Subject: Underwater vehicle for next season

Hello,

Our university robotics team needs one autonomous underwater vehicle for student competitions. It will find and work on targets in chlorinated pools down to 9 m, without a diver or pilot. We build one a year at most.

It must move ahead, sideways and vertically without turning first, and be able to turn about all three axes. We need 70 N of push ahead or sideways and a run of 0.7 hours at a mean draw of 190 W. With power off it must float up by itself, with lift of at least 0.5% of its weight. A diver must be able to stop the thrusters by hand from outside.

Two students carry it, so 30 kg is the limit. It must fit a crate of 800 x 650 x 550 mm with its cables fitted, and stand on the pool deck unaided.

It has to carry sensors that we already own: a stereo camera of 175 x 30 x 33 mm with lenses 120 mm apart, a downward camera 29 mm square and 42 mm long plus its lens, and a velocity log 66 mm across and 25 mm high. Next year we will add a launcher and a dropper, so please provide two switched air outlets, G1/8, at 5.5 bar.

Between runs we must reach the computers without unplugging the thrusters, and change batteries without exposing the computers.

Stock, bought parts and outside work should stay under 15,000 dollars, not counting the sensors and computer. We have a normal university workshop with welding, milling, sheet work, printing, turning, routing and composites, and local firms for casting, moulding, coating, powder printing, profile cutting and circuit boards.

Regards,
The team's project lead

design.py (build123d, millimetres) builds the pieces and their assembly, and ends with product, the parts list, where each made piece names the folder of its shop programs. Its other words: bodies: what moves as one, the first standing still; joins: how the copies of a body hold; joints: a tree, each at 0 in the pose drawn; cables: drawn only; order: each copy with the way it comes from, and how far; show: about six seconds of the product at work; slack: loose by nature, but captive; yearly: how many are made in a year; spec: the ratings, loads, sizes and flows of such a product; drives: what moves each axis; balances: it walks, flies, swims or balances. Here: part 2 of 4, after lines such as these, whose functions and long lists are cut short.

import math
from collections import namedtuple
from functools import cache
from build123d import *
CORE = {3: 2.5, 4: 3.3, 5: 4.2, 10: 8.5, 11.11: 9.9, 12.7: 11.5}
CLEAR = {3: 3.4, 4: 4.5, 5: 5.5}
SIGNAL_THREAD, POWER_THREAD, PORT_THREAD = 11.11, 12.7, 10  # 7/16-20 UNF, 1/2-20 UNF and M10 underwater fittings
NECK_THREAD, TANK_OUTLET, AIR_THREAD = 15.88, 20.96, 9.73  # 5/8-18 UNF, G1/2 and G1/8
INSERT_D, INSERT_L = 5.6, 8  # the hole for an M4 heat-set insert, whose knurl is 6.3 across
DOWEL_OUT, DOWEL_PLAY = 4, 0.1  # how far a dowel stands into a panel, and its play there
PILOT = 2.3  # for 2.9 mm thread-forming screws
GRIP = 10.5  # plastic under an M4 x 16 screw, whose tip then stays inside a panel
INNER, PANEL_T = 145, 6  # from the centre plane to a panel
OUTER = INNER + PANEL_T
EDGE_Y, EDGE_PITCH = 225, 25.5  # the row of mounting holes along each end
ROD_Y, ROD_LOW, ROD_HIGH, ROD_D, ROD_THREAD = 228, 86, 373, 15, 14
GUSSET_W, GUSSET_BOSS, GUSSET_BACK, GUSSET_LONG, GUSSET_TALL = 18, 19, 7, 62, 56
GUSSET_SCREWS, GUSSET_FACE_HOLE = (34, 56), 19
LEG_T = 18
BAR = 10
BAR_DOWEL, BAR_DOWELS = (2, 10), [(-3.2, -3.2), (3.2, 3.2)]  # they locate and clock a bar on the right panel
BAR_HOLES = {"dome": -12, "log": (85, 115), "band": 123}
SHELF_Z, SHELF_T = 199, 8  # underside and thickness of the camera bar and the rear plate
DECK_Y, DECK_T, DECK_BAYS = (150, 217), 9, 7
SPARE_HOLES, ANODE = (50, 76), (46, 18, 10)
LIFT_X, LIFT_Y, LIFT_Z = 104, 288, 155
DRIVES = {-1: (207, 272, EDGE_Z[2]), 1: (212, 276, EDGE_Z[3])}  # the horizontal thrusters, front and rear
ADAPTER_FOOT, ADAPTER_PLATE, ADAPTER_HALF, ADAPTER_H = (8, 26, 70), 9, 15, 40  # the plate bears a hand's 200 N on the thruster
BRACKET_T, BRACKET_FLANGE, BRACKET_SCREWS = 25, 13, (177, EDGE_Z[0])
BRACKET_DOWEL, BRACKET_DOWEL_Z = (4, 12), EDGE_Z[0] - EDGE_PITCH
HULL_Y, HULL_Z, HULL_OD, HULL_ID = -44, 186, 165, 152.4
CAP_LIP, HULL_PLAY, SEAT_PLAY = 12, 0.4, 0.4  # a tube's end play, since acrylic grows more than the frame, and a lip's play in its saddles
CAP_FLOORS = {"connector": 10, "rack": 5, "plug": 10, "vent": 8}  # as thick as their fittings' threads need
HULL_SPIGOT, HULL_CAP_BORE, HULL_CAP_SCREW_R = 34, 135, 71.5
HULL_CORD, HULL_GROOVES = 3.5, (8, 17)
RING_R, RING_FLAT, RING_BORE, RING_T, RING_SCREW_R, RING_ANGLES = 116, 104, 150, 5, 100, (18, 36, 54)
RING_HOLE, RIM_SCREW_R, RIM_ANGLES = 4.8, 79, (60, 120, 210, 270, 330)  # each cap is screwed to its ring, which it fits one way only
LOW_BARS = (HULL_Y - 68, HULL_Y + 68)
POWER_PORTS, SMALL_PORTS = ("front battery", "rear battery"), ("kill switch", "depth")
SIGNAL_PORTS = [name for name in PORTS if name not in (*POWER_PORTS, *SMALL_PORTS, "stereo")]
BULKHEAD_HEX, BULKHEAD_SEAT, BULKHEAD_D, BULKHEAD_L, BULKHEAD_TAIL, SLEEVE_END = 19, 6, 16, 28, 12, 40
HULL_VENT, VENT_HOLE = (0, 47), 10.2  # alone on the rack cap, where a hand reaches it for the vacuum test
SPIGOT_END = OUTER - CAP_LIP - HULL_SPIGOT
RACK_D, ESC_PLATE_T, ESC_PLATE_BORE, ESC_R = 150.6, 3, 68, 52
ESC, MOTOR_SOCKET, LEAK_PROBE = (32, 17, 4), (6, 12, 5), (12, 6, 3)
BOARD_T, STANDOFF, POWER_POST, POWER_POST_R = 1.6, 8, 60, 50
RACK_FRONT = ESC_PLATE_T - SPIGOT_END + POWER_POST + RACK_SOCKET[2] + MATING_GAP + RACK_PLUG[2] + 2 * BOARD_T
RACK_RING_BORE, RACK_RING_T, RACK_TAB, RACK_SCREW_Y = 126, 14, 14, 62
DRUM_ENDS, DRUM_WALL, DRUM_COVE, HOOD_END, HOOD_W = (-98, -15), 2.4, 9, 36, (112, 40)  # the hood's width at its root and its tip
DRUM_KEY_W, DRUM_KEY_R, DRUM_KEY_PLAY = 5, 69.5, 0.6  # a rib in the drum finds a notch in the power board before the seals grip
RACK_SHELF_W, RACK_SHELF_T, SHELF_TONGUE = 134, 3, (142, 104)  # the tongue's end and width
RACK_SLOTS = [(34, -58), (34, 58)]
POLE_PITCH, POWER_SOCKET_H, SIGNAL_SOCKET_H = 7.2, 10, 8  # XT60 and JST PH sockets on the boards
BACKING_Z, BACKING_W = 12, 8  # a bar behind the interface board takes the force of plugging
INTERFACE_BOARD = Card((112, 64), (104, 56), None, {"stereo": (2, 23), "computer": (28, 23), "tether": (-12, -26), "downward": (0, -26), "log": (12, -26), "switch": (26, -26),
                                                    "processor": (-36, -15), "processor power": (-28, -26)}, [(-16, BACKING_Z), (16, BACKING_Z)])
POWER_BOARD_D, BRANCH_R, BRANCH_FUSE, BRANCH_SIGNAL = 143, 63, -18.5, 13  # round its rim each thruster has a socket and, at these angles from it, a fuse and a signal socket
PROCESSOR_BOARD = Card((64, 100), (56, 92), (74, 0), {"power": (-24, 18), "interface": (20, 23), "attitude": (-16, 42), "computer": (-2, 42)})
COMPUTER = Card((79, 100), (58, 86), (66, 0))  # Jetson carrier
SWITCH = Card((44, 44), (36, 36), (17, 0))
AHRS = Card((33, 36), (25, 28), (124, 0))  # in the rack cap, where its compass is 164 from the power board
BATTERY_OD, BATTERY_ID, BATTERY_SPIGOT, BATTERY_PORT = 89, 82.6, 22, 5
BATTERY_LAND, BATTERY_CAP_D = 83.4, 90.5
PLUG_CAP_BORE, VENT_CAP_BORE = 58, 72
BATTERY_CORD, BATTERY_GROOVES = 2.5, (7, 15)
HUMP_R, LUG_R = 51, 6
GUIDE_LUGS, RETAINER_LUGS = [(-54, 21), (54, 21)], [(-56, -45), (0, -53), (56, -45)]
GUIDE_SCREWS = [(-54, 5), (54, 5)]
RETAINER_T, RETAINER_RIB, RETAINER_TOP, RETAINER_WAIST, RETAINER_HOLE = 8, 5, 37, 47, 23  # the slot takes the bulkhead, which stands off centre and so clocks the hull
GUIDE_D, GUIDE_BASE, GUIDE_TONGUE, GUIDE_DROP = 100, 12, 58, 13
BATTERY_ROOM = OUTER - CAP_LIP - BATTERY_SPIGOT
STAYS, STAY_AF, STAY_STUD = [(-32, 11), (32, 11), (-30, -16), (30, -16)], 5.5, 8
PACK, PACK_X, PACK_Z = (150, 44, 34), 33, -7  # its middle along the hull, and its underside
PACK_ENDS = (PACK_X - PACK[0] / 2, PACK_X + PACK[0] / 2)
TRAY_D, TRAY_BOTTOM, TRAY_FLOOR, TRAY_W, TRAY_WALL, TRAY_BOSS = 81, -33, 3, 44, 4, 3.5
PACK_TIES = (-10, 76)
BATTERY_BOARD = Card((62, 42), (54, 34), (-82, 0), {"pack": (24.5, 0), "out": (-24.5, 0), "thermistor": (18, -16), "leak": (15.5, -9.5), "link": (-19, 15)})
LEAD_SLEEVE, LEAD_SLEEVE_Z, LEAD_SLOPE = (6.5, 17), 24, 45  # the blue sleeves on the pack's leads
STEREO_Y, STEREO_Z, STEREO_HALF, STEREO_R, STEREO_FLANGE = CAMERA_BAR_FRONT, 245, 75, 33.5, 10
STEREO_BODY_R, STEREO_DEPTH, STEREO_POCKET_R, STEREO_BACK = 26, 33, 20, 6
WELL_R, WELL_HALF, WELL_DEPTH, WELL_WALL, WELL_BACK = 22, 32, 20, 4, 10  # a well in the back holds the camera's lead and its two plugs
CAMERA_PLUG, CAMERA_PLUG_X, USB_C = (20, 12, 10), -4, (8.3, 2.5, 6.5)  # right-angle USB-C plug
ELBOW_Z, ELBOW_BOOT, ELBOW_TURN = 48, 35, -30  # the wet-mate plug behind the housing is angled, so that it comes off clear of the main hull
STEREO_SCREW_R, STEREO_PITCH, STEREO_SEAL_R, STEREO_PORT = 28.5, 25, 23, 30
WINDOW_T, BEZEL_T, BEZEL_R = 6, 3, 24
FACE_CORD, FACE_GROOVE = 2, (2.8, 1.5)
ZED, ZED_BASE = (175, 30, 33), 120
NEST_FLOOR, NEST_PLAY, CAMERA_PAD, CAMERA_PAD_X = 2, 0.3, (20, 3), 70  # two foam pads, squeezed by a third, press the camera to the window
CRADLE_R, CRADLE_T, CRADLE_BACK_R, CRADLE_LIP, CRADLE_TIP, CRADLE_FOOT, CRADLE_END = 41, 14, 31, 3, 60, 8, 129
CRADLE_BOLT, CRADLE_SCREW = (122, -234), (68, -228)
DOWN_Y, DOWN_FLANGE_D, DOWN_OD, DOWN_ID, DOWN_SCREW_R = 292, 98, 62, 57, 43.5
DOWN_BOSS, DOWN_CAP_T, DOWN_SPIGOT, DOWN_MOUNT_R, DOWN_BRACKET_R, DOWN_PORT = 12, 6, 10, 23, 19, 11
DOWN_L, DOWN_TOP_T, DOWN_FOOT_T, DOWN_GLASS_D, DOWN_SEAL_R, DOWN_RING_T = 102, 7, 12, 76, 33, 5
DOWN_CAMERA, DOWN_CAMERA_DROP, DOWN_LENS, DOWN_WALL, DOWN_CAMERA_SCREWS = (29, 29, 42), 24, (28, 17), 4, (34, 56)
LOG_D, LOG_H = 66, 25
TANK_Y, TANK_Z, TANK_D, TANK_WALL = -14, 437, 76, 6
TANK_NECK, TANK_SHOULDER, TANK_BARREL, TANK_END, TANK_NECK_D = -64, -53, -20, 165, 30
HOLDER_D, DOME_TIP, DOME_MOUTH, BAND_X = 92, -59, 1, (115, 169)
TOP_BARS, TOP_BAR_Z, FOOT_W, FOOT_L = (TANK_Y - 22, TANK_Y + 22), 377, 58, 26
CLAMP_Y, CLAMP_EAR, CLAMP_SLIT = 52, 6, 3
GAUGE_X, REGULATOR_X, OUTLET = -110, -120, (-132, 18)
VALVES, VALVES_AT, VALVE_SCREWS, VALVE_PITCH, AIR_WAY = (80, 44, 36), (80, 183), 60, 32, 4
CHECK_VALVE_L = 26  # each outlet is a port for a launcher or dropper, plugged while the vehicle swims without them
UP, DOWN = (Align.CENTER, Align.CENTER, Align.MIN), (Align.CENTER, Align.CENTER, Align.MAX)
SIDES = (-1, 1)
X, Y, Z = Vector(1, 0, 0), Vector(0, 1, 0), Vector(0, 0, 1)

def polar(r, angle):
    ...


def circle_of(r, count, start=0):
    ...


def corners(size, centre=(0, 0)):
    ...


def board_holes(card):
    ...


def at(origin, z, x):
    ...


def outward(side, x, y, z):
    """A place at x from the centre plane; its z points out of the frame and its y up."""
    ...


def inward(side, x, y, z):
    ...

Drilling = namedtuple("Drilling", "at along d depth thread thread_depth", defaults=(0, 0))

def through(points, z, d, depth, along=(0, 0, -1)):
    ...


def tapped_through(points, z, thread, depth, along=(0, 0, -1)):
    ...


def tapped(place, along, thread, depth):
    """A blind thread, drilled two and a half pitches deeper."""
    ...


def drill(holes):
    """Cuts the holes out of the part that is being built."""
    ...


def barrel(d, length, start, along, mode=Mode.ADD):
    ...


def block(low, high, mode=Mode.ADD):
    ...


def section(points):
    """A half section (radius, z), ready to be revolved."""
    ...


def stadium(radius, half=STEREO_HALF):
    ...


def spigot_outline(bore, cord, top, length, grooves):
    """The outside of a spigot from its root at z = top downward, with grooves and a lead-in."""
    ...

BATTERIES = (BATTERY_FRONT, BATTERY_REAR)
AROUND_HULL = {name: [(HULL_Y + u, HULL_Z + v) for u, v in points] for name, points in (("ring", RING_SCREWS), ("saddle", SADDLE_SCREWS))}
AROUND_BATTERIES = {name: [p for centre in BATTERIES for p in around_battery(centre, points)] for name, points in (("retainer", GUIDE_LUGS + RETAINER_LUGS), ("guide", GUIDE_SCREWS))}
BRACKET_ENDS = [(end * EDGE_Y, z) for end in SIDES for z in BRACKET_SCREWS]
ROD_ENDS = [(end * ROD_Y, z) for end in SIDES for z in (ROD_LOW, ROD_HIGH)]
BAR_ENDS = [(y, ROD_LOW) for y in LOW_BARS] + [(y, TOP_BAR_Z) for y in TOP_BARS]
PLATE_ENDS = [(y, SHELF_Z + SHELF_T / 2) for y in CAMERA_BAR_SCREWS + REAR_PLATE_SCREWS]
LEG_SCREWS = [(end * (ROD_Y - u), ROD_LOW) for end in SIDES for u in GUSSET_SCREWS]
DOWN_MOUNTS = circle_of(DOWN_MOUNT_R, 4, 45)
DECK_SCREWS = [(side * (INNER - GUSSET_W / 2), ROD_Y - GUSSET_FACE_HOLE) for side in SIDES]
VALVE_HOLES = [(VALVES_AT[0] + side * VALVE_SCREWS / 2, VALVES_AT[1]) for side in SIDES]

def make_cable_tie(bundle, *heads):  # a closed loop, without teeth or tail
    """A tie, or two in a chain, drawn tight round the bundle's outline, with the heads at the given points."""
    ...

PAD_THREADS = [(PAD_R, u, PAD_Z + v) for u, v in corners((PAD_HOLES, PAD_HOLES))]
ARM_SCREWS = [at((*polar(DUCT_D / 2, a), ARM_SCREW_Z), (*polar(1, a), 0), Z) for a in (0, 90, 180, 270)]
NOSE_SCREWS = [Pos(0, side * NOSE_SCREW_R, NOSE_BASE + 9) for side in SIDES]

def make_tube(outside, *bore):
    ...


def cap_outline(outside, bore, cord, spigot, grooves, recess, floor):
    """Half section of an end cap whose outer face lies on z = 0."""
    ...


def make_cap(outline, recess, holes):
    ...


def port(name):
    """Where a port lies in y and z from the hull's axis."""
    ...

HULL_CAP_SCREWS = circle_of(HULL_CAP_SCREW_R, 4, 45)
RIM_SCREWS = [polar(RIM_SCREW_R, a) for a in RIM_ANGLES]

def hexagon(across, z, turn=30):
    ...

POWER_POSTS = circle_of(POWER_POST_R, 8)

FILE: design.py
LEDGE_SCREWS = [(side * RACK_SCREW_Y, -RACK_SHELF_T / 2, RACK_RING_T + RACK_TAB / 2) for side in SIDES]


def make_ledged_ring():
    """A ring with two ledges for the shelf."""
    with BuildPart() as ring:
        Cylinder(RACK_D / 2, RACK_RING_T, align=UP)
        Hole(RACK_RING_BORE / 2)
        with Locations([(side * (RACK_SCREW_Y + 2), -RACK_SHELF_T / 2 - 5, 0) for side in SIDES]):
            Box(14, 10, RACK_RING_T + RACK_TAB, align=UP)
        drill([Drilling(place, -Y, PILOT, 10) for place in LEDGE_SCREWS])
    return ring.part


def make_rack_ring():
    with BuildPart() as ring:
        add(make_ledged_ring())
        chamfer(ring.faces().sort_by(Axis.Z)[0].outer_wire().edges(), 1)
        drill(through(HULL_CAP_SCREWS, RACK_RING_T, CLEAR[3], RACK_RING_T))
    return ring.part


def make_rack_drum():
    """Leads the rack into the tube and over the power board, and keeps the controllers' wires off the wall."""
    first, last, tip = (x - RACK_FRONT for x in (*DRUM_ENDS, HOOD_END))
    outer, inner = RACK_D / 2, RACK_D / 2 - DRUM_WALL
    with BuildPart() as drum:
        with BuildSketch(Plane.XZ):
            Polygon(*[(side * HOOD_W[0] / 2, last) for side in SIDES], *[(-side * HOOD_W[1] / 2, tip) for side in SIDES], align=None)
        extrude(amount=outer, dir=Y)
        barrel(RACK_D, last - first, (0, 0, first), Z)
        revolve(section([(inner, first + 0.5), (inner + 0.5, first), (outer - 0.7, first), (outer, first + 0.7), (outer, tip), (inner, tip)]), Axis.Z, mode=Mode.INTERSECT)
        revolve(section([(inner, -DRUM_COVE), (inner, 0), (inner - DRUM_COVE, 0)]), Axis.Z)  # carries the ring as it is printed
        with BuildSketch(Plane.XZ.offset(-DRUM_KEY_R)):
            Polygon((-1, first), (1, first), (DRUM_KEY_W / 2, first + 6), (DRUM_KEY_W / 2, 0), (-DRUM_KEY_W / 2, 0), (-DRUM_KEY_W / 2, first + 6), align=None)
        extrude(amount=inner + 1 - DRUM_KEY_R, dir=Y)
        add(make_ledged_ring())
        with BuildSketch():  # bosses and bar for the interface board
            for x, y in corners(INTERFACE_BOARD.holes):
                with Locations((x * 1.06, y * 1.06)):
                    SlotCenterToCenter(7, 8, rotation=math.degrees(math.atan2(y, x)))
            with Locations((0, BACKING_Z)):
                Rectangle(RACK_RING_BORE + 4, BACKING_W)
        extrude(amount=RACK_RING_T)
        drill(through(board_holes(INTERFACE_BOARD), RACK_RING_T, PILOT, RACK_RING_T))
    return drum.part


SHELF_X = (RACK_FRONT + RACK_RING_T, SPIGOT_END - RACK_RING_T)
SHELF_SCREWS = [(x, side * RACK_SCREW_Y) for x in (SHELF_X[0] + RACK_TAB / 2, SHELF_X[1] - RACK_TAB / 2) for side in SIDES]
UPPER_POSTS = corners(COMPUTER.holes, COMPUTER.at)
LOWER_POSTS = corners(SWITCH.holes, SWITCH.at) + corners(PROCESSOR_BOARD.holes, PROCESSOR_BOARD.at)
AHRS_SCREWS = corners(AHRS.holes, AHRS.at)[::3]
SHELF_HOLES = through(SHELF_SCREWS, RACK_SHELF_T, CLEAR[3], RACK_SHELF_T) + tapped_through(UPPER_POSTS + LOWER_POSTS + [(x, -y) for x, y in AHRS_SCREWS], RACK_SHELF_T, 3, RACK_SHELF_T)


@cache
def rack_shelf_outline():
    with BuildSketch() as outline:
        with Locations((sum(SHELF_X) / 2, 0)):
            RectangleRounded(SHELF_X[1] - SHELF_X[0] - 0.6, RACK_SHELF_W, 3)
        RectangleRounded(*SHELF_TONGUE, 3, align=(Align.MIN, Align.CENTER))
        with Locations(RACK_SLOTS):
            SlotOverall(50, 9, mode=Mode.SUBTRACT)
    return outline.sketch


def make_rack_shelf():
    with BuildPart() as shelf:
        extrude(rack_shelf_outline(), RACK_SHELF_T, dir=Z)
        drill(SHELF_HOLES)
    return shelf.part


BOARD_CORNER, BOARD_HOLE = 3, 3.2


def board_outline(card):
    with BuildSketch() as outline:
        RectangleRounded(*card.size, BOARD_CORNER)
    return outline.sketch


def make_board(card):
    with BuildPart() as board:
        extrude(board_outline(card), BOARD_T, dir=Z)
        drill(through(board_holes(card), BOARD_T, BOARD_HOLE, BOARD_T))
    return board.part


def make_interface_board():
    return make_board(INTERFACE_BOARD)


@cache
def power_board_outline():
    with BuildSketch() as outline:
        Circle(POWER_BOARD_D / 2)
        with Locations((0, DRUM_KEY_R - DRUM_KEY_PLAY)):
            RectangleRounded(DRUM_KEY_W + 2 * DRUM_KEY_PLAY, 10, 1, align=(Align.CENTER, Align.MIN), mode=Mode.SUBTRACT)
    return outline.sketch


def make_power_board():
    with BuildPart() as board:
        extrude(power_board_outline(), BOARD_T, dir=Z)
        drill(through(POWER_POSTS, BOARD_T, BOARD_HOLE, BOARD_T))
    return board.part


def make_processor_board():
    return make_board(PROCESSOR_BOARD)


def make_battery_board():
    return make_board(BATTERY_BOARD)


def make_computer():
    with BuildPart() as computer:
        add(make_board(COMPUTER))
        block((-20, -35, BOARD_T), (24, 35, 8))
        block((-18, -29, 8), (22, 29, 26))
        with Locations((2, 0, 26)):
            Cylinder(17, 6, align=DOWN, mode=Mode.SUBTRACT)
        for y in (-28, -9, 10, 28):
            block((-39.5, y - 7, BOARD_T), (-22, y + 7, 16))
    return computer.part


def make_ethernet_switch():
    with BuildPart() as switch:
        add(make_board(SWITCH))
        block((-6, -6, BOARD_T), (6, 6, 3))
        for side in SIDES:
            block((side * 17 - 3, -12, BOARD_T), (side * 17 + 3, 12, 6))
    return switch.part


def make_attitude_unit():
    with BuildPart() as unit:
        Box(*AHRS.size, 9, align=UP)
        fillet(unit.edges().filter_by(Axis.Z), 3)
        with Locations([(x, y, 9) for x, y in corners(AHRS.holes)[::3]]):
            CounterBoreHole(CLEAR[3] / 2, 3.1, 3)
    return unit.part


# ---------------------------------------------------------------- battery hulls

def make_battery_tube():
    return make_tube(BATTERY_OD, BATTERY_ID, BATTERY_LAND, BATTERY_SPIGOT)


STAY_HOLES = [tapped((*p, -CAP_LIP - BATTERY_SPIGOT), (0, 0, 1), 4, STAY_STUD + 1.5) for p in STAYS]
PLUG_CAP_PORT = tapped_through([(0, BATTERY_PORT)], 0, POWER_THREAD, CAP_FLOORS["plug"])
VENT_CAP_PORT = tapped_through([(0, BATTERY_PORT)], 0, PORT_THREAD, CAP_FLOORS["vent"])


def make_battery_cap(recess, floor, holes):
    return make_cap(cap_outline(BATTERY_CAP_D, BATTERY_LAND, BATTERY_CORD, BATTERY_SPIGOT, BATTERY_GROOVES, recess, floor), recess, holes)


def make_battery_plug_cap():
    return make_battery_cap(PLUG_CAP_BORE, CAP_FLOORS["plug"], STAY_HOLES + PLUG_CAP_PORT)


def make_battery_vent_cap():
    return make_battery_cap(VENT_CAP_BORE, CAP_FLOORS["vent"], VENT_CAP_PORT)


STAY_L = BATTERY_ROOM + PACK_ENDS[1]
STAY_HOLE = tapped((0, 0, STAY_L), (0, 0, -1), 3, 8)
STAY_RELIEF = (3, 1.5)


def make_stay_rod():
    with BuildPart() as rod:
        extrude(hexagon(STAY_AF, 0, 0), STAY_L)
        root, width = STAY_RELIEF
        revolve(section([(0, 0), (root / 2, 0), (root / 2, -width), (2, -width), (2, 0.5 - STAY_STUD), (1.5, -STAY_STUD), (0, -STAY_STUD)]), Axis.Z)
        drill([STAY_HOLE])
    return rod.part


BATTERY_BOARD_Z = TRAY_BOTTOM + TRAY_FLOOR + TRAY_BOSS
PACK_LEAD = (0, 12)  # y and z of the way through the tray's wall


def make_battery_tray():
    floor = TRAY_BOTTOM + TRAY_FLOOR
    with BuildPart() as tray:
        for x in (PACK_ENDS[0] - TRAY_WALL - 0.3, PACK_ENDS[1]):
            barrel(TRAY_D, TRAY_WALL, (x, 0, 0), X)
        split(bisect_by=Plane.XY.offset(TRAY_BOTTOM))
        block((LEAK_PROBE[2] + 1 - BATTERY_ROOM, -TRAY_W / 2, TRAY_BOTTOM), (PACK_ENDS[1], TRAY_W / 2, floor))
        for x in PACK_TIES:
            block((x - 10, -TRAY_W / 2, floor), (x + 10, TRAY_W / 2, PACK_Z))
            block((x - 3.5, -TRAY_W / 2, PACK_Z - 8), (x + 3.5, TRAY_W / 2, PACK_Z - 5), Mode.SUBTRACT)
        for x, y in corners(BATTERY_BOARD.holes, BATTERY_BOARD.at):
            barrel(7, TRAY_BOSS, (x, y, floor), Z)
            barrel(PILOT, TRAY_BOSS + TRAY_FLOOR, (x, y, TRAY_BOTTOM), Z, Mode.SUBTRACT)
        for y, z in STAYS:
            barrel(7.4, TRAY_WALL + 1, (PACK_ENDS[0], y, z), -X, Mode.SUBTRACT)
            barrel(CLEAR[3], TRAY_WALL, (PACK_ENDS[1], y, z), X, Mode.SUBTRACT)
        block((PACK_ENDS[0] - TRAY_WALL - 1, -9, PACK_LEAD[1] - 6), (PACK_ENDS[0], 9, TRAY_D), Mode.SUBTRACT)
    return tray.part


def make_battery_pack():
    with BuildPart() as pack:
        Box(PACK[0] - 0.3, *PACK[1:], align=UP)
        fillet(pack.edges().filter_by(Axis.X), 3)
    return pack.part


SLEEVE_WAY = Vector(-polar(1, LEAD_SLOPE)[0], 0, -polar(1, LEAD_SLOPE)[1])


def make_lead_sleeve():
    d, length = LEAD_SLEEVE
    with BuildPart() as sleeve:
        barrel(d, length + d, SLEEVE_WAY * -d, SLEEVE_WAY)
        split(bisect_by=Plane.YZ, keep=Keep.BOTTOM)
    return sleeve.part


def make_pack_tie():
    with BuildSketch() as bundle:
        with Locations((0, PACK_Z - 5)):
            Rectangle(PACK[1], PACK[2] + 5, align=(Align.CENTER, Align.MIN))
        fillet(bundle.vertices().group_by(Axis.Y)[-1], 3)
    return make_cable_tie(bundle.face(), Pos(0, PACK_Z + PACK[2]))


def make_battery_retainer():
    (lug_y, lug_z), (foot_y, foot_z), (_, keel_z) = GUIDE_LUGS[1], RETAINER_LUGS[2], RETAINER_LUGS[1]
    wide, waist = lug_y + LUG_R, RETAINER_WAIST
    half = [(wide, lug_z + LUG_R), (wide, -8), (waist, -10), (waist, foot_z + 12), (foot_y, foot_z + LUG_R), (foot_y, foot_z - LUG_R), (LUG_R, keel_z)]
    with BuildPart() as retainer:
        with BuildSketch() as outline:
            with BuildLine():
                Polyline(*half, *[(-y, z) for y, z in reversed(half)])
                ThreePointArc((-wide, lug_z + LUG_R), (0, RETAINER_TOP), half[0])
            make_face()
            with Locations(RETAINER_LUGS):
                Circle(LUG_R)
        extrude(amount=RETAINER_T)
        with BuildSketch(Plane.XY.offset(RETAINER_T)):
            with GridLocations(46, 0, 2, 1):
                Rectangle(14, 80)
            with Locations((0, RETAINER_TOP - 6)):
                Rectangle(46, 14)
            add(outline.sketch, mode=Mode.INTERSECT)
        extrude(amount=RETAINER_RIB)
        with BuildSketch():
            SlotCenterToCenter(2 * BATTERY_PORT, RETAINER_HOLE, rotation=90)
        extrude(amount=RETAINER_T, mode=Mode.SUBTRACT)
        drill(through(GUIDE_LUGS + RETAINER_LUGS, RETAINER_T, CLEAR[4], RETAINER_T))
    return retainer.part


def make_battery_guide():
    r = GUIDE_D / 2
    with BuildPart() as guide:
        Cylinder(r, GUIDE_TONGUE, align=UP)
        with BuildSketch(Plane.YZ):
            Polygon((-r, GUIDE_TONGUE), (-r, GUIDE_BASE), (8, GUIDE_BASE), (34, 26), (34, GUIDE_TONGUE), align=None)
        extrude(amount=r, both=True, mode=Mode.SUBTRACT)
        with BuildSketch(Plane.XZ) as tongue:
            Polygon((-r, 0), (r, 0), (r, 19), (31, 26), (0, GUIDE_TONGUE), (-31, 26), (-r, 19), align=None)
            fillet(tongue.vertices().sort_by(Axis.Y)[-1], 10)
        extrude(amount=r, both=True, mode=Mode.INTERSECT)
        with BuildSketch():
            (lug_y, lug_z), (_, screw_z) = GUIDE_LUGS[1], GUIDE_SCREWS[1]
            with Locations((0, (lug_z + screw_z) / 2)):
                RectangleRounded(2 * (lug_y + LUG_R), lug_z - screw_z + 2 * LUG_R, LUG_R)
        extrude(amount=GRIP)
        Hole((BATTERY_CAP_D + SEAT_PLAY) / 2)
        split(bisect_by=Plane.XZ.offset(GUIDE_DROP), keep=Keep.BOTTOM)
        drill(through(GUIDE_LUGS + GUIDE_SCREWS, GRIP, RING_HOLE, GRIP))
    return guide.part


# ---------------------------------------------------------------- cameras

STEREO_SCREWS = [(k * STEREO_PITCH, side * STEREO_SCREW_R) for side in SIDES for k in range(-3, 4)]
STEREO_SCREWS += [(side * (STEREO_HALF + u), v) for side in SIDES for u, v in (polar(STEREO_SCREW_R, a) for a in (-45, 0, 45))]
STEREO_HOLES = tapped_through(STEREO_SCREWS, STEREO_FLANGE, 3, STEREO_FLANGE)
STEREO_PORT_SEAT = -STEREO_DEPTH - WELL_DEPTH
STEREO_PORT_HOLES = [hole for side, size in zip(SIDES, (PORT_THREAD, SIGNAL_THREAD)) for hole in tapped_through([(side * STEREO_PORT, 0)], STEREO_PORT_SEAT, size, WELL_BACK, (0, 0, 1))]
STEREO_MOUNTS = [(side * (STEREO_HALF + u), v) for side in SIDES for u, v in (polar(STEREO_SEAL_R, a) for a in (-45, 45))]
STEREO_MOUNT_HOLES = [tapped((*p, -STEREO_DEPTH), (0, 0, 1), 3, 8.5) for p in STEREO_MOUNTS]
STEREO_FLOOR, WELL_FLOOR = STEREO_BACK - STEREO_DEPTH, STEREO_PORT_SEAT + WELL_BACK
WINDOW_HOLE = 4.5  # wide, since acrylic grows more than the body


def make_stereo_body():
    width, depth = FACE_GROOVE
    with BuildPart() as body:
        extrude(stadium(STEREO_R), STEREO_FLANGE)
        extrude(stadium(STEREO_BODY_R), -STEREO_DEPTH)
        extrude(stadium(WELL_R, WELL_HALF), STEREO_PORT_SEAT)
        extrude(stadium(WELL_R - WELL_WALL, WELL_HALF), WELL_FLOOR, mode=Mode.SUBTRACT)
        extrude(Pos(Z=STEREO_FLANGE) * stadium(STEREO_POCKET_R), STEREO_FLOOR - STEREO_FLANGE, mode=Mode.SUBTRACT)
        with BuildSketch(Plane.XY.offset(STEREO_FLANGE)):
            add(stadium(STEREO_SEAL_R + width / 2))
            add(stadium(STEREO_SEAL_R - width / 2), mode=Mode.SUBTRACT)
        extrude(amount=-depth, mode=Mode.SUBTRACT)
        drill(STEREO_HOLES + STEREO_PORT_HOLES + STEREO_MOUNT_HOLES)
    return body.part


def make_stereo_seal():
    with BuildPart() as seal:
        with BuildSketch(Plane.YZ):
            with GridLocations(2 * STEREO_SEAL_R, 0, 2, 1):
                Circle(FACE_CORD / 2)
        extrude(amount=STEREO_HALF, both=True)
        for side in SIDES:
            with BuildSketch(Plane.YZ.offset(side * STEREO_HALF)):
                with Locations((-side * STEREO_SEAL_R, 0)):
                    Circle(FACE_CORD / 2)
            revolve(axis=Axis((side * STEREO_HALF, 0, 0), Z), revolution_arc=180)
    return seal.part


@cache
def stereo_window_outline():
    with BuildSketch() as outline:
        add(stadium(STEREO_R))
        with Locations(STEREO_SCREWS):
            Circle(WINDOW_HOLE / 2, mode=Mode.SUBTRACT)
    return outline.sketch


def make_stereo_window():
    with BuildPart() as window:
        extrude(stereo_window_outline(), WINDOW_T, dir=Z)
    return window.part


@cache
def stereo_bezel_outline():
    with BuildSketch() as outline:
        add(stadium(STEREO_R))
        add(stadium(BEZEL_R), mode=Mode.SUBTRACT)
        with Locations(STEREO_SCREWS):
            Circle(CLEAR[3] / 2, mode=Mode.SUBTRACT)
    return outline.sketch


def make_stereo_bezel():
    with BuildPart() as bezel:
        extrude(stereo_bezel_outline(), BEZEL_T, dir=Z)
    return bezel.part


def make_camera_nest():
    with BuildPart() as nest:
        extrude(stadium(STEREO_POCKET_R - NEST_PLAY), STEREO_FLANGE - STEREO_FLOOR - 2 * NEST_PLAY)
        chamfer(nest.faces().sort_by(Axis.Z)[0].edges(), 0.6)
        extrude(Pos(Z=NEST_FLOOR) * stadium(ZED[1] / 2 + NEST_PLAY, (ZED[0] - ZED[1]) / 2), STEREO_FLANGE - STEREO_FLOOR, mode=Mode.SUBTRACT)
        extrude(stadium(ZED[1] / 2 - 2, WELL_HALF + 4), NEST_FLOOR, mode=Mode.SUBTRACT)
    return nest.part


def make_camera_pad():
    with BuildPart() as pad:
        Cylinder(CAMERA_PAD[0] / 2, CAMERA_PAD[1], align=UP)
    return pad.part


def make_stereo_camera():
    with BuildPart() as camera:
        extrude(stadium(ZED[1] / 2, (ZED[0] - ZED[1]) / 2), ZED[2])
        chamfer(camera.faces().sort_by(Axis.Z)[-1].edges(), 1.5)
        with Locations((0, 0, ZED[2])), GridLocations(ZED_BASE, 0, 2, 1):
            Hole(10, 4)
        Box(*USB_C, align=UP, mode=Mode.SUBTRACT)
    return camera.part


def make_camera_plug():
    with BuildPart() as plug:
        with Locations((CAMERA_PLUG_X, 0)):
            Box(*CAMERA_PLUG, align=DOWN)
        fillet(plug.edges().filter_by(Axis.X), 2)
        Box(*USB_C, align=UP)
    return plug.part


def make_stereo_lens():
    with BuildPart() as lens:
        revolve(section([(0, 0), (10, 0), (10, 3.6), (8.5, 3.6), (7, 2), (5.5, 2), (5.5, 3), (4, 3), (2, 3.6), (0, 3.8)]), Axis.Z)
    return lens.part


def make_stereo_cradle(side):
    """Holds one round end of the stereo body; drawn in the body's own axes."""
    bar, back = SHELF_Z + SHELF_T - STEREO_Z, -STEREO_DEPTH - CRADLE_LIP
    flare = CRADLE_R - CRADLE_BACK_R
    with BuildPart() as cradle:
        for radius, z in ((CRADLE_R, 0), (CRADLE_R, -CRADLE_T), (CRADLE_BACK_R, -CRADLE_T - flare), (CRADLE_BACK_R, back)):
            with BuildSketch(Plane.XY.offset(z)):
                with Locations((STEREO_HALF, 0)):
                    Circle(radius)
        loft(ruled=True)
        with BuildSketch() as foot:
            Polygon((CRADLE_TIP, bar), (CRADLE_END, bar), (CRADLE_END, bar + CRADLE_FOOT), (CRADLE_END - 13, bar + CRADLE_FOOT), (CRADLE_END - 24, -8), (CRADLE_TIP, -8), align=None)
        extrude(amount=back)
        block((0, -60, back), (CRADLE_TIP, 60, 0), Mode.SUBTRACT)
        block((0, -60, back), (CRADLE_END, bar, 0), Mode.SUBTRACT)
        extrude(stadium(STEREO_BODY_R + 0.15), -STEREO_DEPTH, mode=Mode.SUBTRACT)
        extrude(stadium(STEREO_BODY_R - 9), back, mode=Mode.SUBTRACT)
        drill(through(STEREO_MOUNTS[2:], -STEREO_DEPTH, CLEAR[3], CRADLE_LIP))
        barrel(CLEAR[4], CRADLE_FOOT, (CRADLE_BOLT[0], bar, STEREO_Y - CRADLE_BOLT[1]), Y, Mode.SUBTRACT)
        barrel(INSERT_D, INSERT_L + 1.5, (CRADLE_SCREW[0], bar, STEREO_Y - CRADLE_SCREW[1]), Y, Mode.SUBTRACT)
        if side < 0:
            mirror(about=Plane.YZ, mode=Mode.REPLACE)
    return cradle.part


def make_left_cradle():
    return make_stereo_cradle(-1)


def make_right_cradle():
    return make_stereo_cradle(1)


DOWN_SCREWS = circle_of(DOWN_SCREW_R, 8, 22.5)
DOWN_SEAT = -DOWN_BOSS - DOWN_CAP_T
DOWN_CEILING = DOWN_SEAT - DOWN_SPIGOT
DOWN_CAP = [(0, 0), (DOWN_OD / 2 - 1, 0), (DOWN_OD / 2, -1), (DOWN_OD / 2, -DOWN_BOSS), (DOWN_FLANGE_D / 2, -DOWN_BOSS), (DOWN_FLANGE_D / 2, DOWN_SEAT),
            *spigot_outline(DOWN_ID, FACE_CORD, DOWN_SEAT, DOWN_SPIGOT, [DOWN_SPIGOT / 2]), (0, DOWN_CEILING)]

DOWN_CAP_TOP_HOLES = [*through(DOWN_SCREWS, -DOWN_BOSS, CLEAR[3], DOWN_CAP_T), *[tapped((*p, 0), (0, 0, -1), 4, 9.5) for p in DOWN_MOUNTS],
                      *[Drilling((0, side * DOWN_PORT, 0), (0, 0, -1), CORE[PORT_THREAD], -DOWN_CEILING, PORT_THREAD, BULKHEAD_TAIL + 2) for side in SIDES]]
DOWN_CAP_INNER_HOLES = [tapped((side * DOWN_BRACKET_R, 0, DOWN_CEILING), (0, 0, 1), 3, 7.5) for side in SIDES]


def make_downward_cap():
    with BuildPart() as cap:
        revolve(section(DOWN_CAP), Axis.Z)
        drill(DOWN_CAP_TOP_HOLES + DOWN_CAP_INNER_HOLES)
    return cap.part


DOWN_BODY_TOP_HOLES = tapped_through(DOWN_SCREWS, 0, 3, DOWN_TOP_T)
DOWN_BODY_FOOT_HOLES = tapped_through(DOWN_SCREWS, -DOWN_L, 3, DOWN_FOOT_T, (0, 0, 1))
DOWN_GLASS_FACE = -DOWN_L - 0.5  # the window stands proud of its recess, so that the ring bears on it alone
DOWN_GLASS_SEAT = DOWN_GLASS_FACE + WINDOW_T
DOWN_RECESS_D = DOWN_GLASS_D + 0.6


def make_downward_body():
    bore, wall, flange, recess = DOWN_ID / 2, DOWN_OD / 2, DOWN_FLANGE_D / 2, DOWN_RECESS_D / 2
    width, depth = FACE_GROOVE
    with BuildPart() as body:
        revolve(section([(bore, -2), (bore + 0.7, 0), (flange, 0), (flange, -DOWN_TOP_T), (wall, -DOWN_TOP_T), (wall, DOWN_FOOT_T - DOWN_L), (flange, DOWN_FOOT_T - DOWN_L),
                         (flange, -DOWN_L), (recess, -DOWN_L), (recess, DOWN_GLASS_SEAT), (bore, DOWN_GLASS_SEAT)]), Axis.Z)
        with BuildSketch(Plane.XY.offset(DOWN_GLASS_SEAT)):
            Circle(DOWN_SEAL_R + width / 2)
            Circle(DOWN_SEAL_R - width / 2, mode=Mode.SUBTRACT)
        extrude(amount=depth, mode=Mode.SUBTRACT)
        drill(DOWN_BODY_TOP_HOLES + DOWN_BODY_FOOT_HOLES)
    return body.part


@cache
def downward_window_outline():
    with BuildSketch() as outline:
        Circle(DOWN_GLASS_D / 2)
    return outline.sketch


def make_downward_window():
    with BuildPart() as window:
        extrude(downward_window_outline(), WINDOW_T, dir=Z)
    return window.part


DOWN_RING_HOLES = through(DOWN_SCREWS, DOWN_RING_T, CLEAR[3], DOWN_RING_T)


@cache
def window_ring_outline():
    with BuildSketch() as outline:
        Circle(DOWN_FLANGE_D / 2)
        Circle(DOWN_OD / 2, mode=Mode.SUBTRACT)
    return outline.sketch


def make_window_ring():
    with BuildPart() as ring:
        extrude(window_ring_outline(), DOWN_RING_T, dir=Z)
        drill(DOWN_RING_HOLES)
    return ring.part


def make_camera_bracket():
    face = DOWN_CAMERA[1] / 2
    with BuildPart() as bracket:
        Cylinder(DOWN_ID / 2 - 2, DOWN_WALL, align=DOWN)
        block((-12, face, -DOWN_CAMERA_SCREWS[1] - 6), (12, face + DOWN_WALL, 0))
        drill(through([(side * DOWN_BRACKET_R, 0) for side in SIDES], 0, CLEAR[3], DOWN_WALL))
        block((-7, -DOWN_ID / 2, -DOWN_WALL), (7, face - 2, 0), Mode.SUBTRACT)  # the camera's lead and the vent's air pass here
        for drop in DOWN_CAMERA_SCREWS:
            barrel(CLEAR[3], DOWN_WALL, (0, face, -drop), Y, Mode.SUBTRACT)
    return bracket.part


def make_downward_camera():
    with BuildPart() as camera:
        with Locations((0, 0, -DOWN_CAMERA_DROP)):
            Box(*DOWN_CAMERA, align=DOWN)
        barrel(*DOWN_LENS, (0, 0, -DOWN_CAMERA_DROP - DOWN_CAMERA[2]), -Z)
        for drop in DOWN_CAMERA_SCREWS:
            barrel(3, 5, (0, DOWN_CAMERA[1] / 2, -drop), -Y, Mode.SUBTRACT)
    return camera.part


LOG_X, LOG_SCREW = sum(BAR_HOLES["log"]) / 2, (BAR_HOLES["log"][1] - BAR_HOLES["log"][0]) / 2


def make_velocity_log():
    with BuildPart() as log:
        Cylinder(LOG_D / 2, LOG_H, align=DOWN)
        chamfer(log.faces().sort_by(Axis.Z)[0].edges(), 5)
        with Locations((0, 0, -LOG_H)), PolarLocations(15, 4, 45):
            Cylinder(9, 1, align=UP, mode=Mode.SUBTRACT)
        with GridLocations(2 * LOG_SCREW, 0, 2, 1):
            Hole(2, 8)
    return log.part


# ---------------------------------------------------------------- air system

def tank_skin(grow, neck, tip, end):
    """A solid about x with the tank's elliptical shoulder, grown by that much."""
    r = TANK_D / 2 + grow
    depth = (TANK_BARREL - tip) / math.sqrt(1 - (neck / r) ** 2)
    with BuildPart() as skin:
        with BuildSketch():
            with Locations((TANK_BARREL, 0)):
                Ellipse(depth, r)
                Rectangle(end - TANK_BARREL, r, align=(Align.MIN, Align.MIN))
            with Locations((tip, 0)):
                Rectangle(end - tip, r + 1, align=(Align.MIN, Align.MIN), mode=Mode.INTERSECT)
        revolve(axis=Axis.X)
    return skin.part


def make_air_tank():
    with BuildPart() as tank:
        add(tank_skin(0, TANK_NECK_D / 2, TANK_SHOULDER, TANK_END))
        chamfer(tank.faces().sort_by(Axis.X)[-1].edges(), 8)
        barrel(TANK_NECK_D, TANK_SHOULDER - TANK_NECK, (TANK_NECK, 0, 0), X)
        add(tank_skin(-TANK_WALL, 10, TANK_SHOULDER + 7, TANK_END - 10), mode=Mode.SUBTRACT)
        barrel(NECK_THREAD, 20, (TANK_NECK, 0, 0), X, Mode.SUBTRACT)
    return tank.part


FOOT_Z = TOP_BAR_Z + BAR / 2 - TANK_Z


def holder_foot(x0, x1, screw_x):
    block((x0, -FOOT_W / 2, FOOT_Z), (x1, FOOT_W / 2, -20))
    for y in TOP_BARS:
        barrel(INSERT_D, INSERT_L + 4, (screw_x, y - TANK_Y, FOOT_Z), Z, Mode.SUBTRACT)


def make_tank_dome():
    with BuildPart() as dome:
        add(tank_skin((HOLDER_D - TANK_D) / 2, 21, DOME_TIP, DOME_MOUTH))
        holder_foot(DOME_MOUTH - FOOT_L + 4, DOME_MOUTH, BAR_HOLES["dome"])
        add(tank_skin(0.2, TANK_NECK_D / 2 + 0.2, TANK_SHOULDER - 0.2, DOME_MOUTH + 1), mode=Mode.SUBTRACT)
        barrel(TANK_NECK_D + 4, 20, (DOME_TIP, 0, 0), X, Mode.SUBTRACT)
    return dome.part


CLAMP_X = BAND_X[0] + 10


def make_tank_band():
    r, (x0, x1) = TANK_D / 2, BAND_X
    with BuildPart() as band:
        barrel(HOLDER_D, x1 - x0, (x0, 0, 0), X)
        holder_foot(x0, x0 + FOOT_L, BAR_HOLES["band"])
        block((x0, r, -CLAMP_EAR - CLAMP_SLIT / 2), (x0 + 20, CLAMP_Y + 6, CLAMP_EAR + CLAMP_SLIT / 2))
        with BuildSketch():
            Polygon((x0, 0), (x0, r), (TANK_END - 7.8, r), (x1 - 2, r - (x1 - TANK_END + 5.8)), (x1, r - (x1 - TANK_END + 5.8)), (x1, 0), align=None)
        revolve(axis=Axis.X, mode=Mode.SUBTRACT)
        block((x0, 0, -CLAMP_SLIT / 2), (x1, CLAMP_Y + 6, CLAMP_SLIT / 2), Mode.SUBTRACT)
        barrel(CLEAR[4], 20, (CLAMP_X, CLAMP_Y, -10), Z, Mode.SUBTRACT)
    return band.part


def make_tank_regulator():
    nipple = Plane((GAUGE_X - 4, 0, 6), x_dir=Y, z_dir=(0.87, 0, 0.5))
    with BuildPart() as regulator:
        barrel(NECK_THREAD, 16, (TANK_NECK, 0, 0), X)
        barrel(26, 8, (TANK_NECK, 0, 0), -X)
        barrel(18, 14, (TANK_NECK, 0, 0), -X)
        barrel(25, TANK_NECK - 14 - REGULATOR_X, (REGULATOR_X, 0, 0), X)
        barrel(TANK_OUTLET, 8, (REGULATOR_X, 0, 0), -X)
        barrel(12, 30, nipple.origin, nipple.z_dir)
        with BuildSketch(nipple.offset(14)):  # the fill nipple's fluted cap
            Circle(7.5)
            with PolarLocations(7.7, 12):
                Circle(1, mode=Mode.SUBTRACT)
        extrude(amount=17)
        barrel(14, 16, (GAUGE_X, 0, 0), -Y)
        barrel(AIR_THREAD, 8, (GAUGE_X, -16, 0), Y, Mode.SUBTRACT)
        barrel(AIR_WAY, TANK_NECK + 16 - (REGULATOR_X - 8), (REGULATOR_X - 8, 0, 0), X, Mode.SUBTRACT)  # without its piston
        barrel(AIR_WAY, 8, (GAUGE_X, 0, 0), -Y, Mode.SUBTRACT)
    return regulator.part


def make_pressure_gauge():
    with BuildPart() as gauge:
        revolve(section([(0, -7), (AIR_THREAD / 2, -7), (AIR_THREAD / 2, 0), (6.5, 0), (6.5, 3), (13, 3), (14, 4), (14, 13), (13, 14), (11.5, 14), (11.5, 13), (0, 13)]), Axis.Z)
    return gauge.part


def make_pressure_regulator():
    middle, lean = REGULATOR_X - 32, Vector(*polar(1, 115)[:1], 0, polar(1, 115)[1])
    front = Vector(-0.55, -0.83, 0)
    with BuildPart() as regulator:
        with Locations((middle, 0, -16)):
            Box(28, 30, 48, rotation=(0, -18, 0))
        fillet(regulator.edges(), 6)
        barrel(29, 28, (REGULATOR_X, 0, 0), -X)
        bonnet = Vector(middle - 2, 0, 2)
        for d, length in ((26, 12), (30, 27)):
            barrel(d, length, bonnet, lean)
        barrel(40, 4, bonnet + lean * 9, lean)
        barrel(33, 2, bonnet + lean * 15, lean)
        barrel(26, 1, bonnet + lean * 26.5, lean, Mode.SUBTRACT)
        cover, left = Vector(middle - 6, 0, -17), Vector(-0.95, 0, -0.3)
        barrel(32, 14, cover, left)
        barrel(6, 5, cover + left * 10, left, Mode.SUBTRACT)
        barrel(23, 29, (middle + 3, 0, -1), front)
        barrel(9, 6, Vector(middle + 3, 0, -1) + front * 24, front, Mode.SUBTRACT)
        barrel(16, OUTLET[1], (OUTLET[0], 0, 0), Z)
        barrel(AIR_THREAD, 7, (OUTLET[0], 0, OUTLET[1]), -Z, Mode.SUBTRACT)
        barrel(TANK_OUTLET, 8.5, (REGULATOR_X, 0, 0), -X, Mode.SUBTRACT)
        barrel(AIR_WAY, REGULATOR_X - OUTLET[0] + AIR_WAY, (REGULATOR_X, 0, 0), -X, Mode.SUBTRACT)  # without its poppet
        barrel(AIR_WAY - 1, OUTLET[1], (OUTLET[0], 0, 0), Z, Mode.SUBTRACT)
    return regulator.part


AIR_FITTING_L = 14


def make_air_fitting():
    with BuildPart() as fitting:
        extrude(hexagon(13, 0), 8)
        Cylinder(5.9, AIR_FITTING_L, align=UP)
        Cylinder(AIR_THREAD / 2, 6, align=DOWN)
        Hole(2.25)
    return fitting.part


VALVE_INLET, VALVE_LEAD = (-VALVES[0] / 2, -10, -20), (-VALVES[0] / 2 - 8, 11, -20)
VALVE_OUTLETS = [(side * VALVE_PITCH / 2, VALVE_INLET[1], -VALVES[2]) for side in SIDES]


def make_valve_block():
    with BuildPart() as valves:
        Box(*VALVES, align=DOWN)
        fillet(valves.edges().filter_by(Axis.Z), 3)
        barrel(13, 8, VALVE_LEAD, X)
        for side, outlet in zip(SIDES, VALVE_OUTLETS):
            barrel(AIR_THREAD, 8, outlet, Z, Mode.SUBTRACT)
            barrel(AIR_WAY - 1, VALVES[2] + VALVE_INLET[2], outlet, Z, Mode.SUBTRACT)  # both valves stand open
            barrel(4, 9, (side * VALVE_SCREWS / 2, 0, 0), -Z, Mode.SUBTRACT)
        barrel(AIR_THREAD, 8, VALVE_INLET, X, Mode.SUBTRACT)
        barrel(AIR_WAY, (VALVES[0] + VALVE_PITCH) / 2 + AIR_WAY, VALVE_INLET, X, Mode.SUBTRACT)
    return valves.part


def make_check_valve():
    with BuildPart() as valve:
        extrude(hexagon(13, 0), CHECK_VALVE_L)
        Cylinder(AIR_THREAD / 2, 6, align=DOWN)
        Hole(AIR_WAY / 2)  # without its poppet
        barrel(AIR_THREAD, 8, (0, 0, CHECK_VALVE_L), -Z, Mode.SUBTRACT)
    return valve.part


def make_port_plug():
    with BuildPart() as plug:
        extrude(hexagon(13, 0), 4)
        Cylinder(AIR_THREAD / 2, 6, align=DOWN)
    return plug.part


# ---------------------------------------------------------------- fasteners

@cache
def make_cap_screw(d, length):
    head, key = {3: (5.5, 2.5), 4: (7, 3), 5: (8.5, 4)}[d]
    with BuildPart() as screw:
        revolve(section([(0, -length), (0.38 * d, -length), (d / 2, 0.12 * d - length), (d / 2, 0), (head / 2, 0), (head / 2, 0.9 * d), (head / 2 - 0.09 * d, d), (0, d)]), Axis.Z)
        extrude(hexagon(key, d), -0.55 * d, mode=Mode.SUBTRACT)
    return screw.part


def make_button_screw():
    with BuildPart() as screw:
        revolve(section([(0, -16), (1.9, -16), (2.5, -15.4), (2.5, 0), (4.75, 0), (4.75, 0.4), (4.3, 1.1), (1.9, 2.75), (0, 2.75)]), Axis.Z)
        extrude(hexagon(3, 2.75), -2, mode=Mode.SUBTRACT)
    return screw.part


def make_forming_screw(length):
    with BuildPart() as screw:
        revolve(section([(0, -length), (0.3, -length), (1.45, 2.3 - length), (1.45, 0), (2.75, 0), (2.75, 1.4), (1.8, 2.4), (0, 2.4)]), Axis.Z)
    return screw.part


@cache
def make_washer(d, thickness):
    bore, outside = {3: (3.2, 7), 4: (4.3, 9), 5: (5.3, 10)}[d]
    with BuildPart() as washer:
        Cylinder(outside / 2, thickness, align=UP)
        Hole(bore / 2)
    return washer.part


def make_lock_nut(d):
    across, body, height = {4: (7, 3.2, 5), 5: (8, 4.7, 6.2)}[d]
    with BuildPart() as nut:
        extrude(hexagon(across, 0), body)
        Cylinder(across / 2 - 0.25, height, align=UP)
        Hole(d / 2)
    return nut.part


def make_thin_nut():
    with BuildPart() as nut:
        extrude(hexagon(16, 0), 5)
        Hole(PORT_THREAD / 2)
    return nut.part


def make_insert():  # drawn as melted in, without its knurl
    with BuildPart() as insert:
        Cylinder(INSERT_D / 2, INSERT_L, align=DOWN)
        Hole(2)
    return insert.part


def make_dowel(d, length):
    with BuildPart() as dowel:
        Cylinder(d / 2, length, align=UP)
        chamfer(dowel.edges().filter_by(GeomType.CIRCLE), 0.15 * d)
    return dowel.part


def make_standoff(length):
    with BuildPart() as standoff:
        extrude(hexagon(5.5, 0), length)
        Cylinder(1.5, 6, align=DOWN)
        barrel(3, 6, (0, 0, length), -Z, Mode.SUBTRACT)
    return standoff.part


# ---------------------------------------------------------------- where everything stands

FLIP = Rot(X=180)


def both_sides(x, points, facing=outward):
    return [facing(side, x, y, z) for side in SIDES for y, z in points]


def on(place, points, z=0, turn=Location()):
    return [place * Pos(x, y, z) * turn for x, y in points]


def on_hull(name):
    return HULL * outward(-1, OUTER, *port(name))


def gusset_place(side, y, z):
    along, up = Y * -math.copysign(1, y), Z * (1 if z == ROD_LOW else -1)
    return at((side * (INNER - GUSSET_W / 2), y, z), along.cross(up), along)


Thruster = namedtuple("Thruster", "name place adapter hand lead")
CORNERS = [("front left", -1, -1), ("front right", 1, -1), ("rear left", -1, 1), ("rear right", 1, 1)]
LEAD_TURNS = {"front left vertical": 0, "front right vertical": 0, "rear left vertical": 0, "rear right vertical": 270,
              "front left horizontal": 0, "front right horizontal": 0, "rear left horizontal": 270, "rear right horizontal": 270}
THRUSTERS = [
    *[Thruster(f"{name} vertical", at((sx * LIFT_X, sy * LIFT_Y, LIFT_Z), Z, Y * -sy), at((0, sy * EDGE_Y, 0), Y * -sx, X * sx), sx * sy, Rot(Z=LEAD_TURNS[f"{name} vertical"]))
      for name, sx, sy in CORNERS],
    *[Thruster(f"{name} horizontal", at((sx * x, sy * y, z), (sx, -sy, 0), (-sx, -sy, 0)), at((sx * OUTER, sy * EDGE_Y, z), Z * (-sx * sy), X * sx), -sx * sy,
               Rot(Z=LEAD_TURNS[f"{name} horizontal"])) for name, sx, sy in CORNERS for x, y, z in [DRIVES[sy]]],
]
VERTICALS, HORIZONTALS = THRUSTERS[:4], THRUSTERS[4:]
ADAPTER_BOLTS = [(end * EDGE_Y, DRIVES[end][2] + k * EDGE_PITCH) for end in SIDES for k in SIDES]

HULL = Pos(0, HULL_Y, HULL_Z)
HULL_CAPS = [HULL * outward(side, OUTER, 0, 0) for side in SIDES]
ESC_PLATE = HULL * inward(-1, SPIGOT_END, 0, 0)
POWER = ESC_PLATE * Pos(Z=ESC_PLATE_T + POWER_POST + BOARD_T) * Rot(Y=180)  # the board's parts face the controllers, and its back the rack
RACK_DRUM, RACK_RING = HULL * inward(-1, -RACK_FRONT, 0, 0), HULL * inward(1, SPIGOT_END, 0, 0)
INTERFACE = RACK_DRUM * Pos(Z=-BOARD_T)
SHELF_TOP, SHELF_UNDER = HULL * Pos(Z=RACK_SHELF_T / 2), HULL * Pos(Z=-RACK_SHELF_T / 2) * FLIP
UPSIDE = [Location(), Rot(Z=180)]
BATTERY = [Pos(0, *centre) * turn for centre, turn in zip(BATTERIES, UPSIDE)]  # the rear hull has its plug on the right
BATTERY_CAPS = [[hull * outward(side, OUTER, 0, 0) for hull in BATTERY] for side in SIDES]
BATTERY_PORTS = [[cap * Pos(0, BATTERY_PORT) for cap in caps] for caps in BATTERY_CAPS]
STEREO = at((0, STEREO_Y, STEREO_Z), -Y, X)
STEREO_CAMERA = STEREO * Pos(Z=STEREO_FLANGE - ZED[2])
DOWNWARD = Pos(0, DOWN_Y, SHELF_Z)
DOWN_BODY, DOWN_BRACKET = DOWNWARD * Pos(Z=DOWN_SEAT), DOWNWARD * Pos(Z=DOWN_CEILING)
TANK = Pos(0, TANK_Y, TANK_Z)
DECK = Pos(Z=ROD_HIGH + GUSSET_BACK)
VALVE_BLOCK = DECK * Pos(*VALVES_AT)
AIR_FITTINGS = [TANK * Pos(OUTLET[0], 0, OUTLET[1]), VALVE_BLOCK * at(VALVE_INLET, -X, Y)]
LOG = Pos(LOG_X, LOW_BARS[1], ROD_LOW - BAR / 2)
TETHER = at((-28, -148, 326), (0.12, -0.62, -0.77), (0.99, 0, 0.154))
STEREO_VENT, STEREO_BULKHEAD = (STEREO * Pos(side * STEREO_PORT, 0, STEREO_PORT_SEAT) * FLIP for side in SIDES)
ELBOW = STEREO_BULKHEAD * Rot(Z=-ELBOW_TURN)
DOWN_PENETRATOR, DOWN_VENT = (DOWNWARD * Pos(Y=side * DOWN_PORT) for side in SIDES)
RACK_VENT = HULL_CAPS[1] * Pos(HULL_VENT)
ACROSS = Location(Plane.YZ)

PLACES = {
    "Side panel": [Pos(X=x) * ACROSS for x in (-OUTER, INNER)],
    "Cross rod": [outward(1, 0, y, z) for y, z in ROD_ENDS],
    "Corner gusset": [gusset_place(side, y, z) for side in SIDES for y, z in ROD_ENDS],
    "Cross bar": [Pos(0, y, z) for y, z in BAR_ENDS],
    "Bar dowel": [outward(1, INNER + DOWEL_OUT - BAR_DOWEL[1], y + u, z + v) for y, z in BAR_ENDS for u, v in BAR_DOWELS],
    "Leg": [at((side * (OUTER + LEG_T / 2), 0, 0), X * end, Y * end) for side in SIDES for end in SIDES],
    "Upper rod screw": both_sides(OUTER, [(end * (ROD_Y - u), ROD_HIGH) for end in SIDES for u in (0, GUSSET_SCREWS[1])]),
    "Lower rod screw": both_sides(OUTER, [(end * ROD_Y, ROD_LOW) for end in SIDES]),
    "Bar screw": both_sides(OUTER, BAR_ENDS + PLATE_ENDS),
    "Leg washer": both_sides(OUTER + LEG_T, LEG_SCREWS),
    "Deck washer": on(DECK, DECK_SCREWS + VALVE_HOLES, DECK_T),
    "Anode screw": [outward(1, OUTER + ANODE[2], y, ROD_LOW - 3) for y in SPARE_HOLES],
    "Hull saddle": [inward(side, INNER, HULL_Y, HULL_Z) * turn for side in SIDES for turn in UPSIDE],
    "Saddle screw": both_sides(INNER - GRIP, AROUND_HULL["saddle"], inward),
    "Hull retainer": both_sides(OUTER, [(HULL_Y, HULL_Z)]),
    "Retainer ring screw": both_sides(OUTER + RING_T, AROUND_HULL["ring"]),
    "Connector cap screw": on(HULL_CAPS[0], RIM_SCREWS, RING_T),
    "Rack cap screw": on(HULL_CAPS[1], RIM_SCREWS, RING_T),
    "Battery guide": [inward(side, INNER, *centre) * turn for side in SIDES for centre, turn in zip(BATTERIES, UPSIDE)],
    "Battery retainer": [outward(side, OUTER, *centre) * turn for side in SIDES for centre, turn in zip(BATTERIES, UPSIDE)],
    "Guide screw": both_sides(INNER - GRIP, AROUND_BATTERIES["guide"], inward),
    "Retainer screw": both_sides(OUTER + RETAINER_T, AROUND_BATTERIES["retainer"]),
    "Hull O-ring": [cap * Pos(Z=-CAP_LIP - middle) for cap in HULL_CAPS for middle in HULL_GROOVES],
    "Signal bulkhead": [on_hull(name) for name in SIGNAL_PORTS],
    "Power bulkhead": [on_hull(name) for name in POWER_PORTS] + BATTERY_PORTS[0],
    "USB bulkhead": [on_hull("stereo"), STEREO_BULKHEAD],
    "Camera plug": [STEREO_CAMERA, STEREO_BULKHEAD * Pos(Z=-BULKHEAD_TAIL)],
    "Vent": [RACK_VENT, STEREO_VENT, DOWN_VENT],
    "Relief valve": BATTERY_PORTS[1],
    "Leak probe": [ESC_PLATE * Pos(0, -HULL_CAP_SCREW_R)] + [hull * inward(-1, BATTERY_ROOM, 0, LEAK_PROBE[1] / 2 + 2 - TRAY_D / 2) for hull in BATTERY],
    "Controller plate screw": on(ESC_PLATE, HULL_CAP_SCREWS, ESC_PLATE_T),
    "Speed controller": [ESC_PLATE * Rot(Z=22.5 + 45 * k) * Pos(ESC_R, 0, ESC_PLATE_T) for k in range(8)],
    "Power board post": on(ESC_PLATE, POWER_POSTS, ESC_PLATE_T),
    "Power board screw": on(POWER, POWER_POSTS, 0, FLIP),
    "Rack ring screw": on(RACK_RING, HULL_CAP_SCREWS, RACK_RING_T),
    "Shelf screw": on(SHELF_TOP, SHELF_SCREWS),
    "Interface screw": on(INTERFACE, board_holes(INTERFACE_BOARD), 0, FLIP),
    "Standoff": on(SHELF_TOP, UPPER_POSTS) + on(SHELF_UNDER, LOWER_POSTS),
    "Board screw": on(SHELF_TOP, UPPER_POSTS, STANDOFF + BOARD_T) + on(SHELF_UNDER, LOWER_POSTS, STANDOFF + BOARD_T),
    "Attitude unit screw": on(SHELF_UNDER, AHRS_SCREWS, 6),
    "Battery O-ring": [cap * Pos(Z=-CAP_LIP - middle) for k in (0, 1) for cap in (BATTERY_CAPS[0][k], BATTERY_CAPS[1][k]) for middle in BATTERY_GROOVES],
    "Stay rod": [hull * inward(-1, BATTERY_ROOM, y, z) for hull in BATTERY for y, z in STAYS],
    "Tray screw": [hull * outward(1, PACK_ENDS[1] + TRAY_WALL, y, z) for hull in BATTERY for y, z in STAYS],
    "Battery board screw": [p for hull in BATTERY for p in on(hull, corners(BATTERY_BOARD.holes, BATTERY_BOARD.at), BATTERY_BOARD_Z + BOARD_T)],
    "Lead sleeve": [hull * Pos(PACK_ENDS[0], side * POLE_PITCH / 2, LEAD_SLEEVE_Z) for hull in BATTERY for side in SIDES],
    "Pack tie": [hull * Pos(X=x) * ACROSS for hull in BATTERY for x in PACK_TIES],
    "Camera pad": on(STEREO, [(side * CAMERA_PAD_X, 0) for side in SIDES], STEREO_FLOOR + NEST_FLOOR),
    "Bezel screw": on(STEREO, STEREO_SCREWS, STEREO_FLANGE + WINDOW_T + BEZEL_T),
    "Stereo mount screw": on(STEREO, STEREO_MOUNTS, -STEREO_DEPTH - CRADLE_LIP, FLIP),
    "Cradle bolt": [Pos(side * CRADLE_BOLT[0], CRADLE_BOLT[1], SHELF_Z + SHELF_T + CRADLE_FOOT) for side in SIDES],
    "Cradle nut": [Pos(side * CRADLE_BOLT[0], CRADLE_BOLT[1], SHELF_Z) * FLIP for side in SIDES],
    "Cradle insert": [Pos(side * CRADLE_SCREW[0], CRADLE_SCREW[1], SHELF_Z + SHELF_T) * FLIP for side in SIDES],
    "Cradle screw": [Pos(side * CRADLE_SCREW[0], CRADLE_SCREW[1], SHELF_Z) * FLIP for side in SIDES],
    "Downward mount screw": on(DOWNWARD, DOWN_MOUNTS, SHELF_T),
    "Downward flange screw": on(DOWNWARD, DOWN_SCREWS, -DOWN_BOSS) + on(DOWN_BODY, DOWN_SCREWS, DOWN_GLASS_FACE - DOWN_RING_T, FLIP),
    "Bracket screw": on(DOWN_BRACKET, [(side * DOWN_BRACKET_R, 0) for side in SIDES], -DOWN_WALL, FLIP),
    "Camera screw": [DOWN_BRACKET * at((0, DOWN_CAMERA[1] / 2 + DOWN_WALL, -drop), Y, X) for drop in DOWN_CAMERA_SCREWS],
    "Log screw": on(LOG, [(side * LOG_SCREW, 0) for side in SIDES], BAR),
    "Holder insert": on(Pos(Z=TOP_BAR_Z + BAR / 2), [(BAR_HOLES[name], y) for name in ("dome", "band") for y in TOP_BARS], 0, FLIP),
    "Holder screw": on(Pos(Z=TOP_BAR_Z - BAR / 2), [(BAR_HOLES[name], y) for name in ("dome", "band") for y in TOP_BARS], 0, FLIP),
    "Check valve": [VALVE_BLOCK * Pos(outlet) * FLIP for outlet in VALVE_OUTLETS],
    "Port plug": [VALVE_BLOCK * Pos(outlet) * FLIP * Pos(Z=CHECK_VALVE_L) for outlet in VALVE_OUTLETS],
    "Thruster bush": [t.place * seat for t in THRUSTERS for seat in (Pos(Z=8), Pos(Z=-19) * FLIP)],
    "Thruster screw": [t.place * seat for t in THRUSTERS for seat in ARM_SCREWS],
    "Thruster nose screw": [t.place * seat for t in THRUSTERS for seat in NOSE_SCREWS],
    "Vertical pad washer": [t.place * at(Vector(p) + X * BRACKET_T, X, Z) for t in VERTICALS for p in PAD_THREADS],
    "Horizontal pad washer": [t.place * at(Vector(p) + X * ADAPTER_PLATE, X, Z) for t in HORIZONTALS for p in PAD_THREADS],
    "Vertical adapter insert": both_sides(INNER, BRACKET_ENDS),
    "Vertical adapter dowel": both_sides(INNER + DOWEL_OUT - BRACKET_DOWEL[1], [(end * EDGE_Y, BRACKET_DOWEL_Z) for end in SIDES]),
    "Vertical adapter screw": both_sides(OUTER, BRACKET_ENDS),
    "Adapter washer": both_sides(OUTER + ADAPTER_FOOT[0], ADAPTER_BOLTS),
    "Adapter nut": both_sides(INNER, ADAPTER_BOLTS, inward),
}
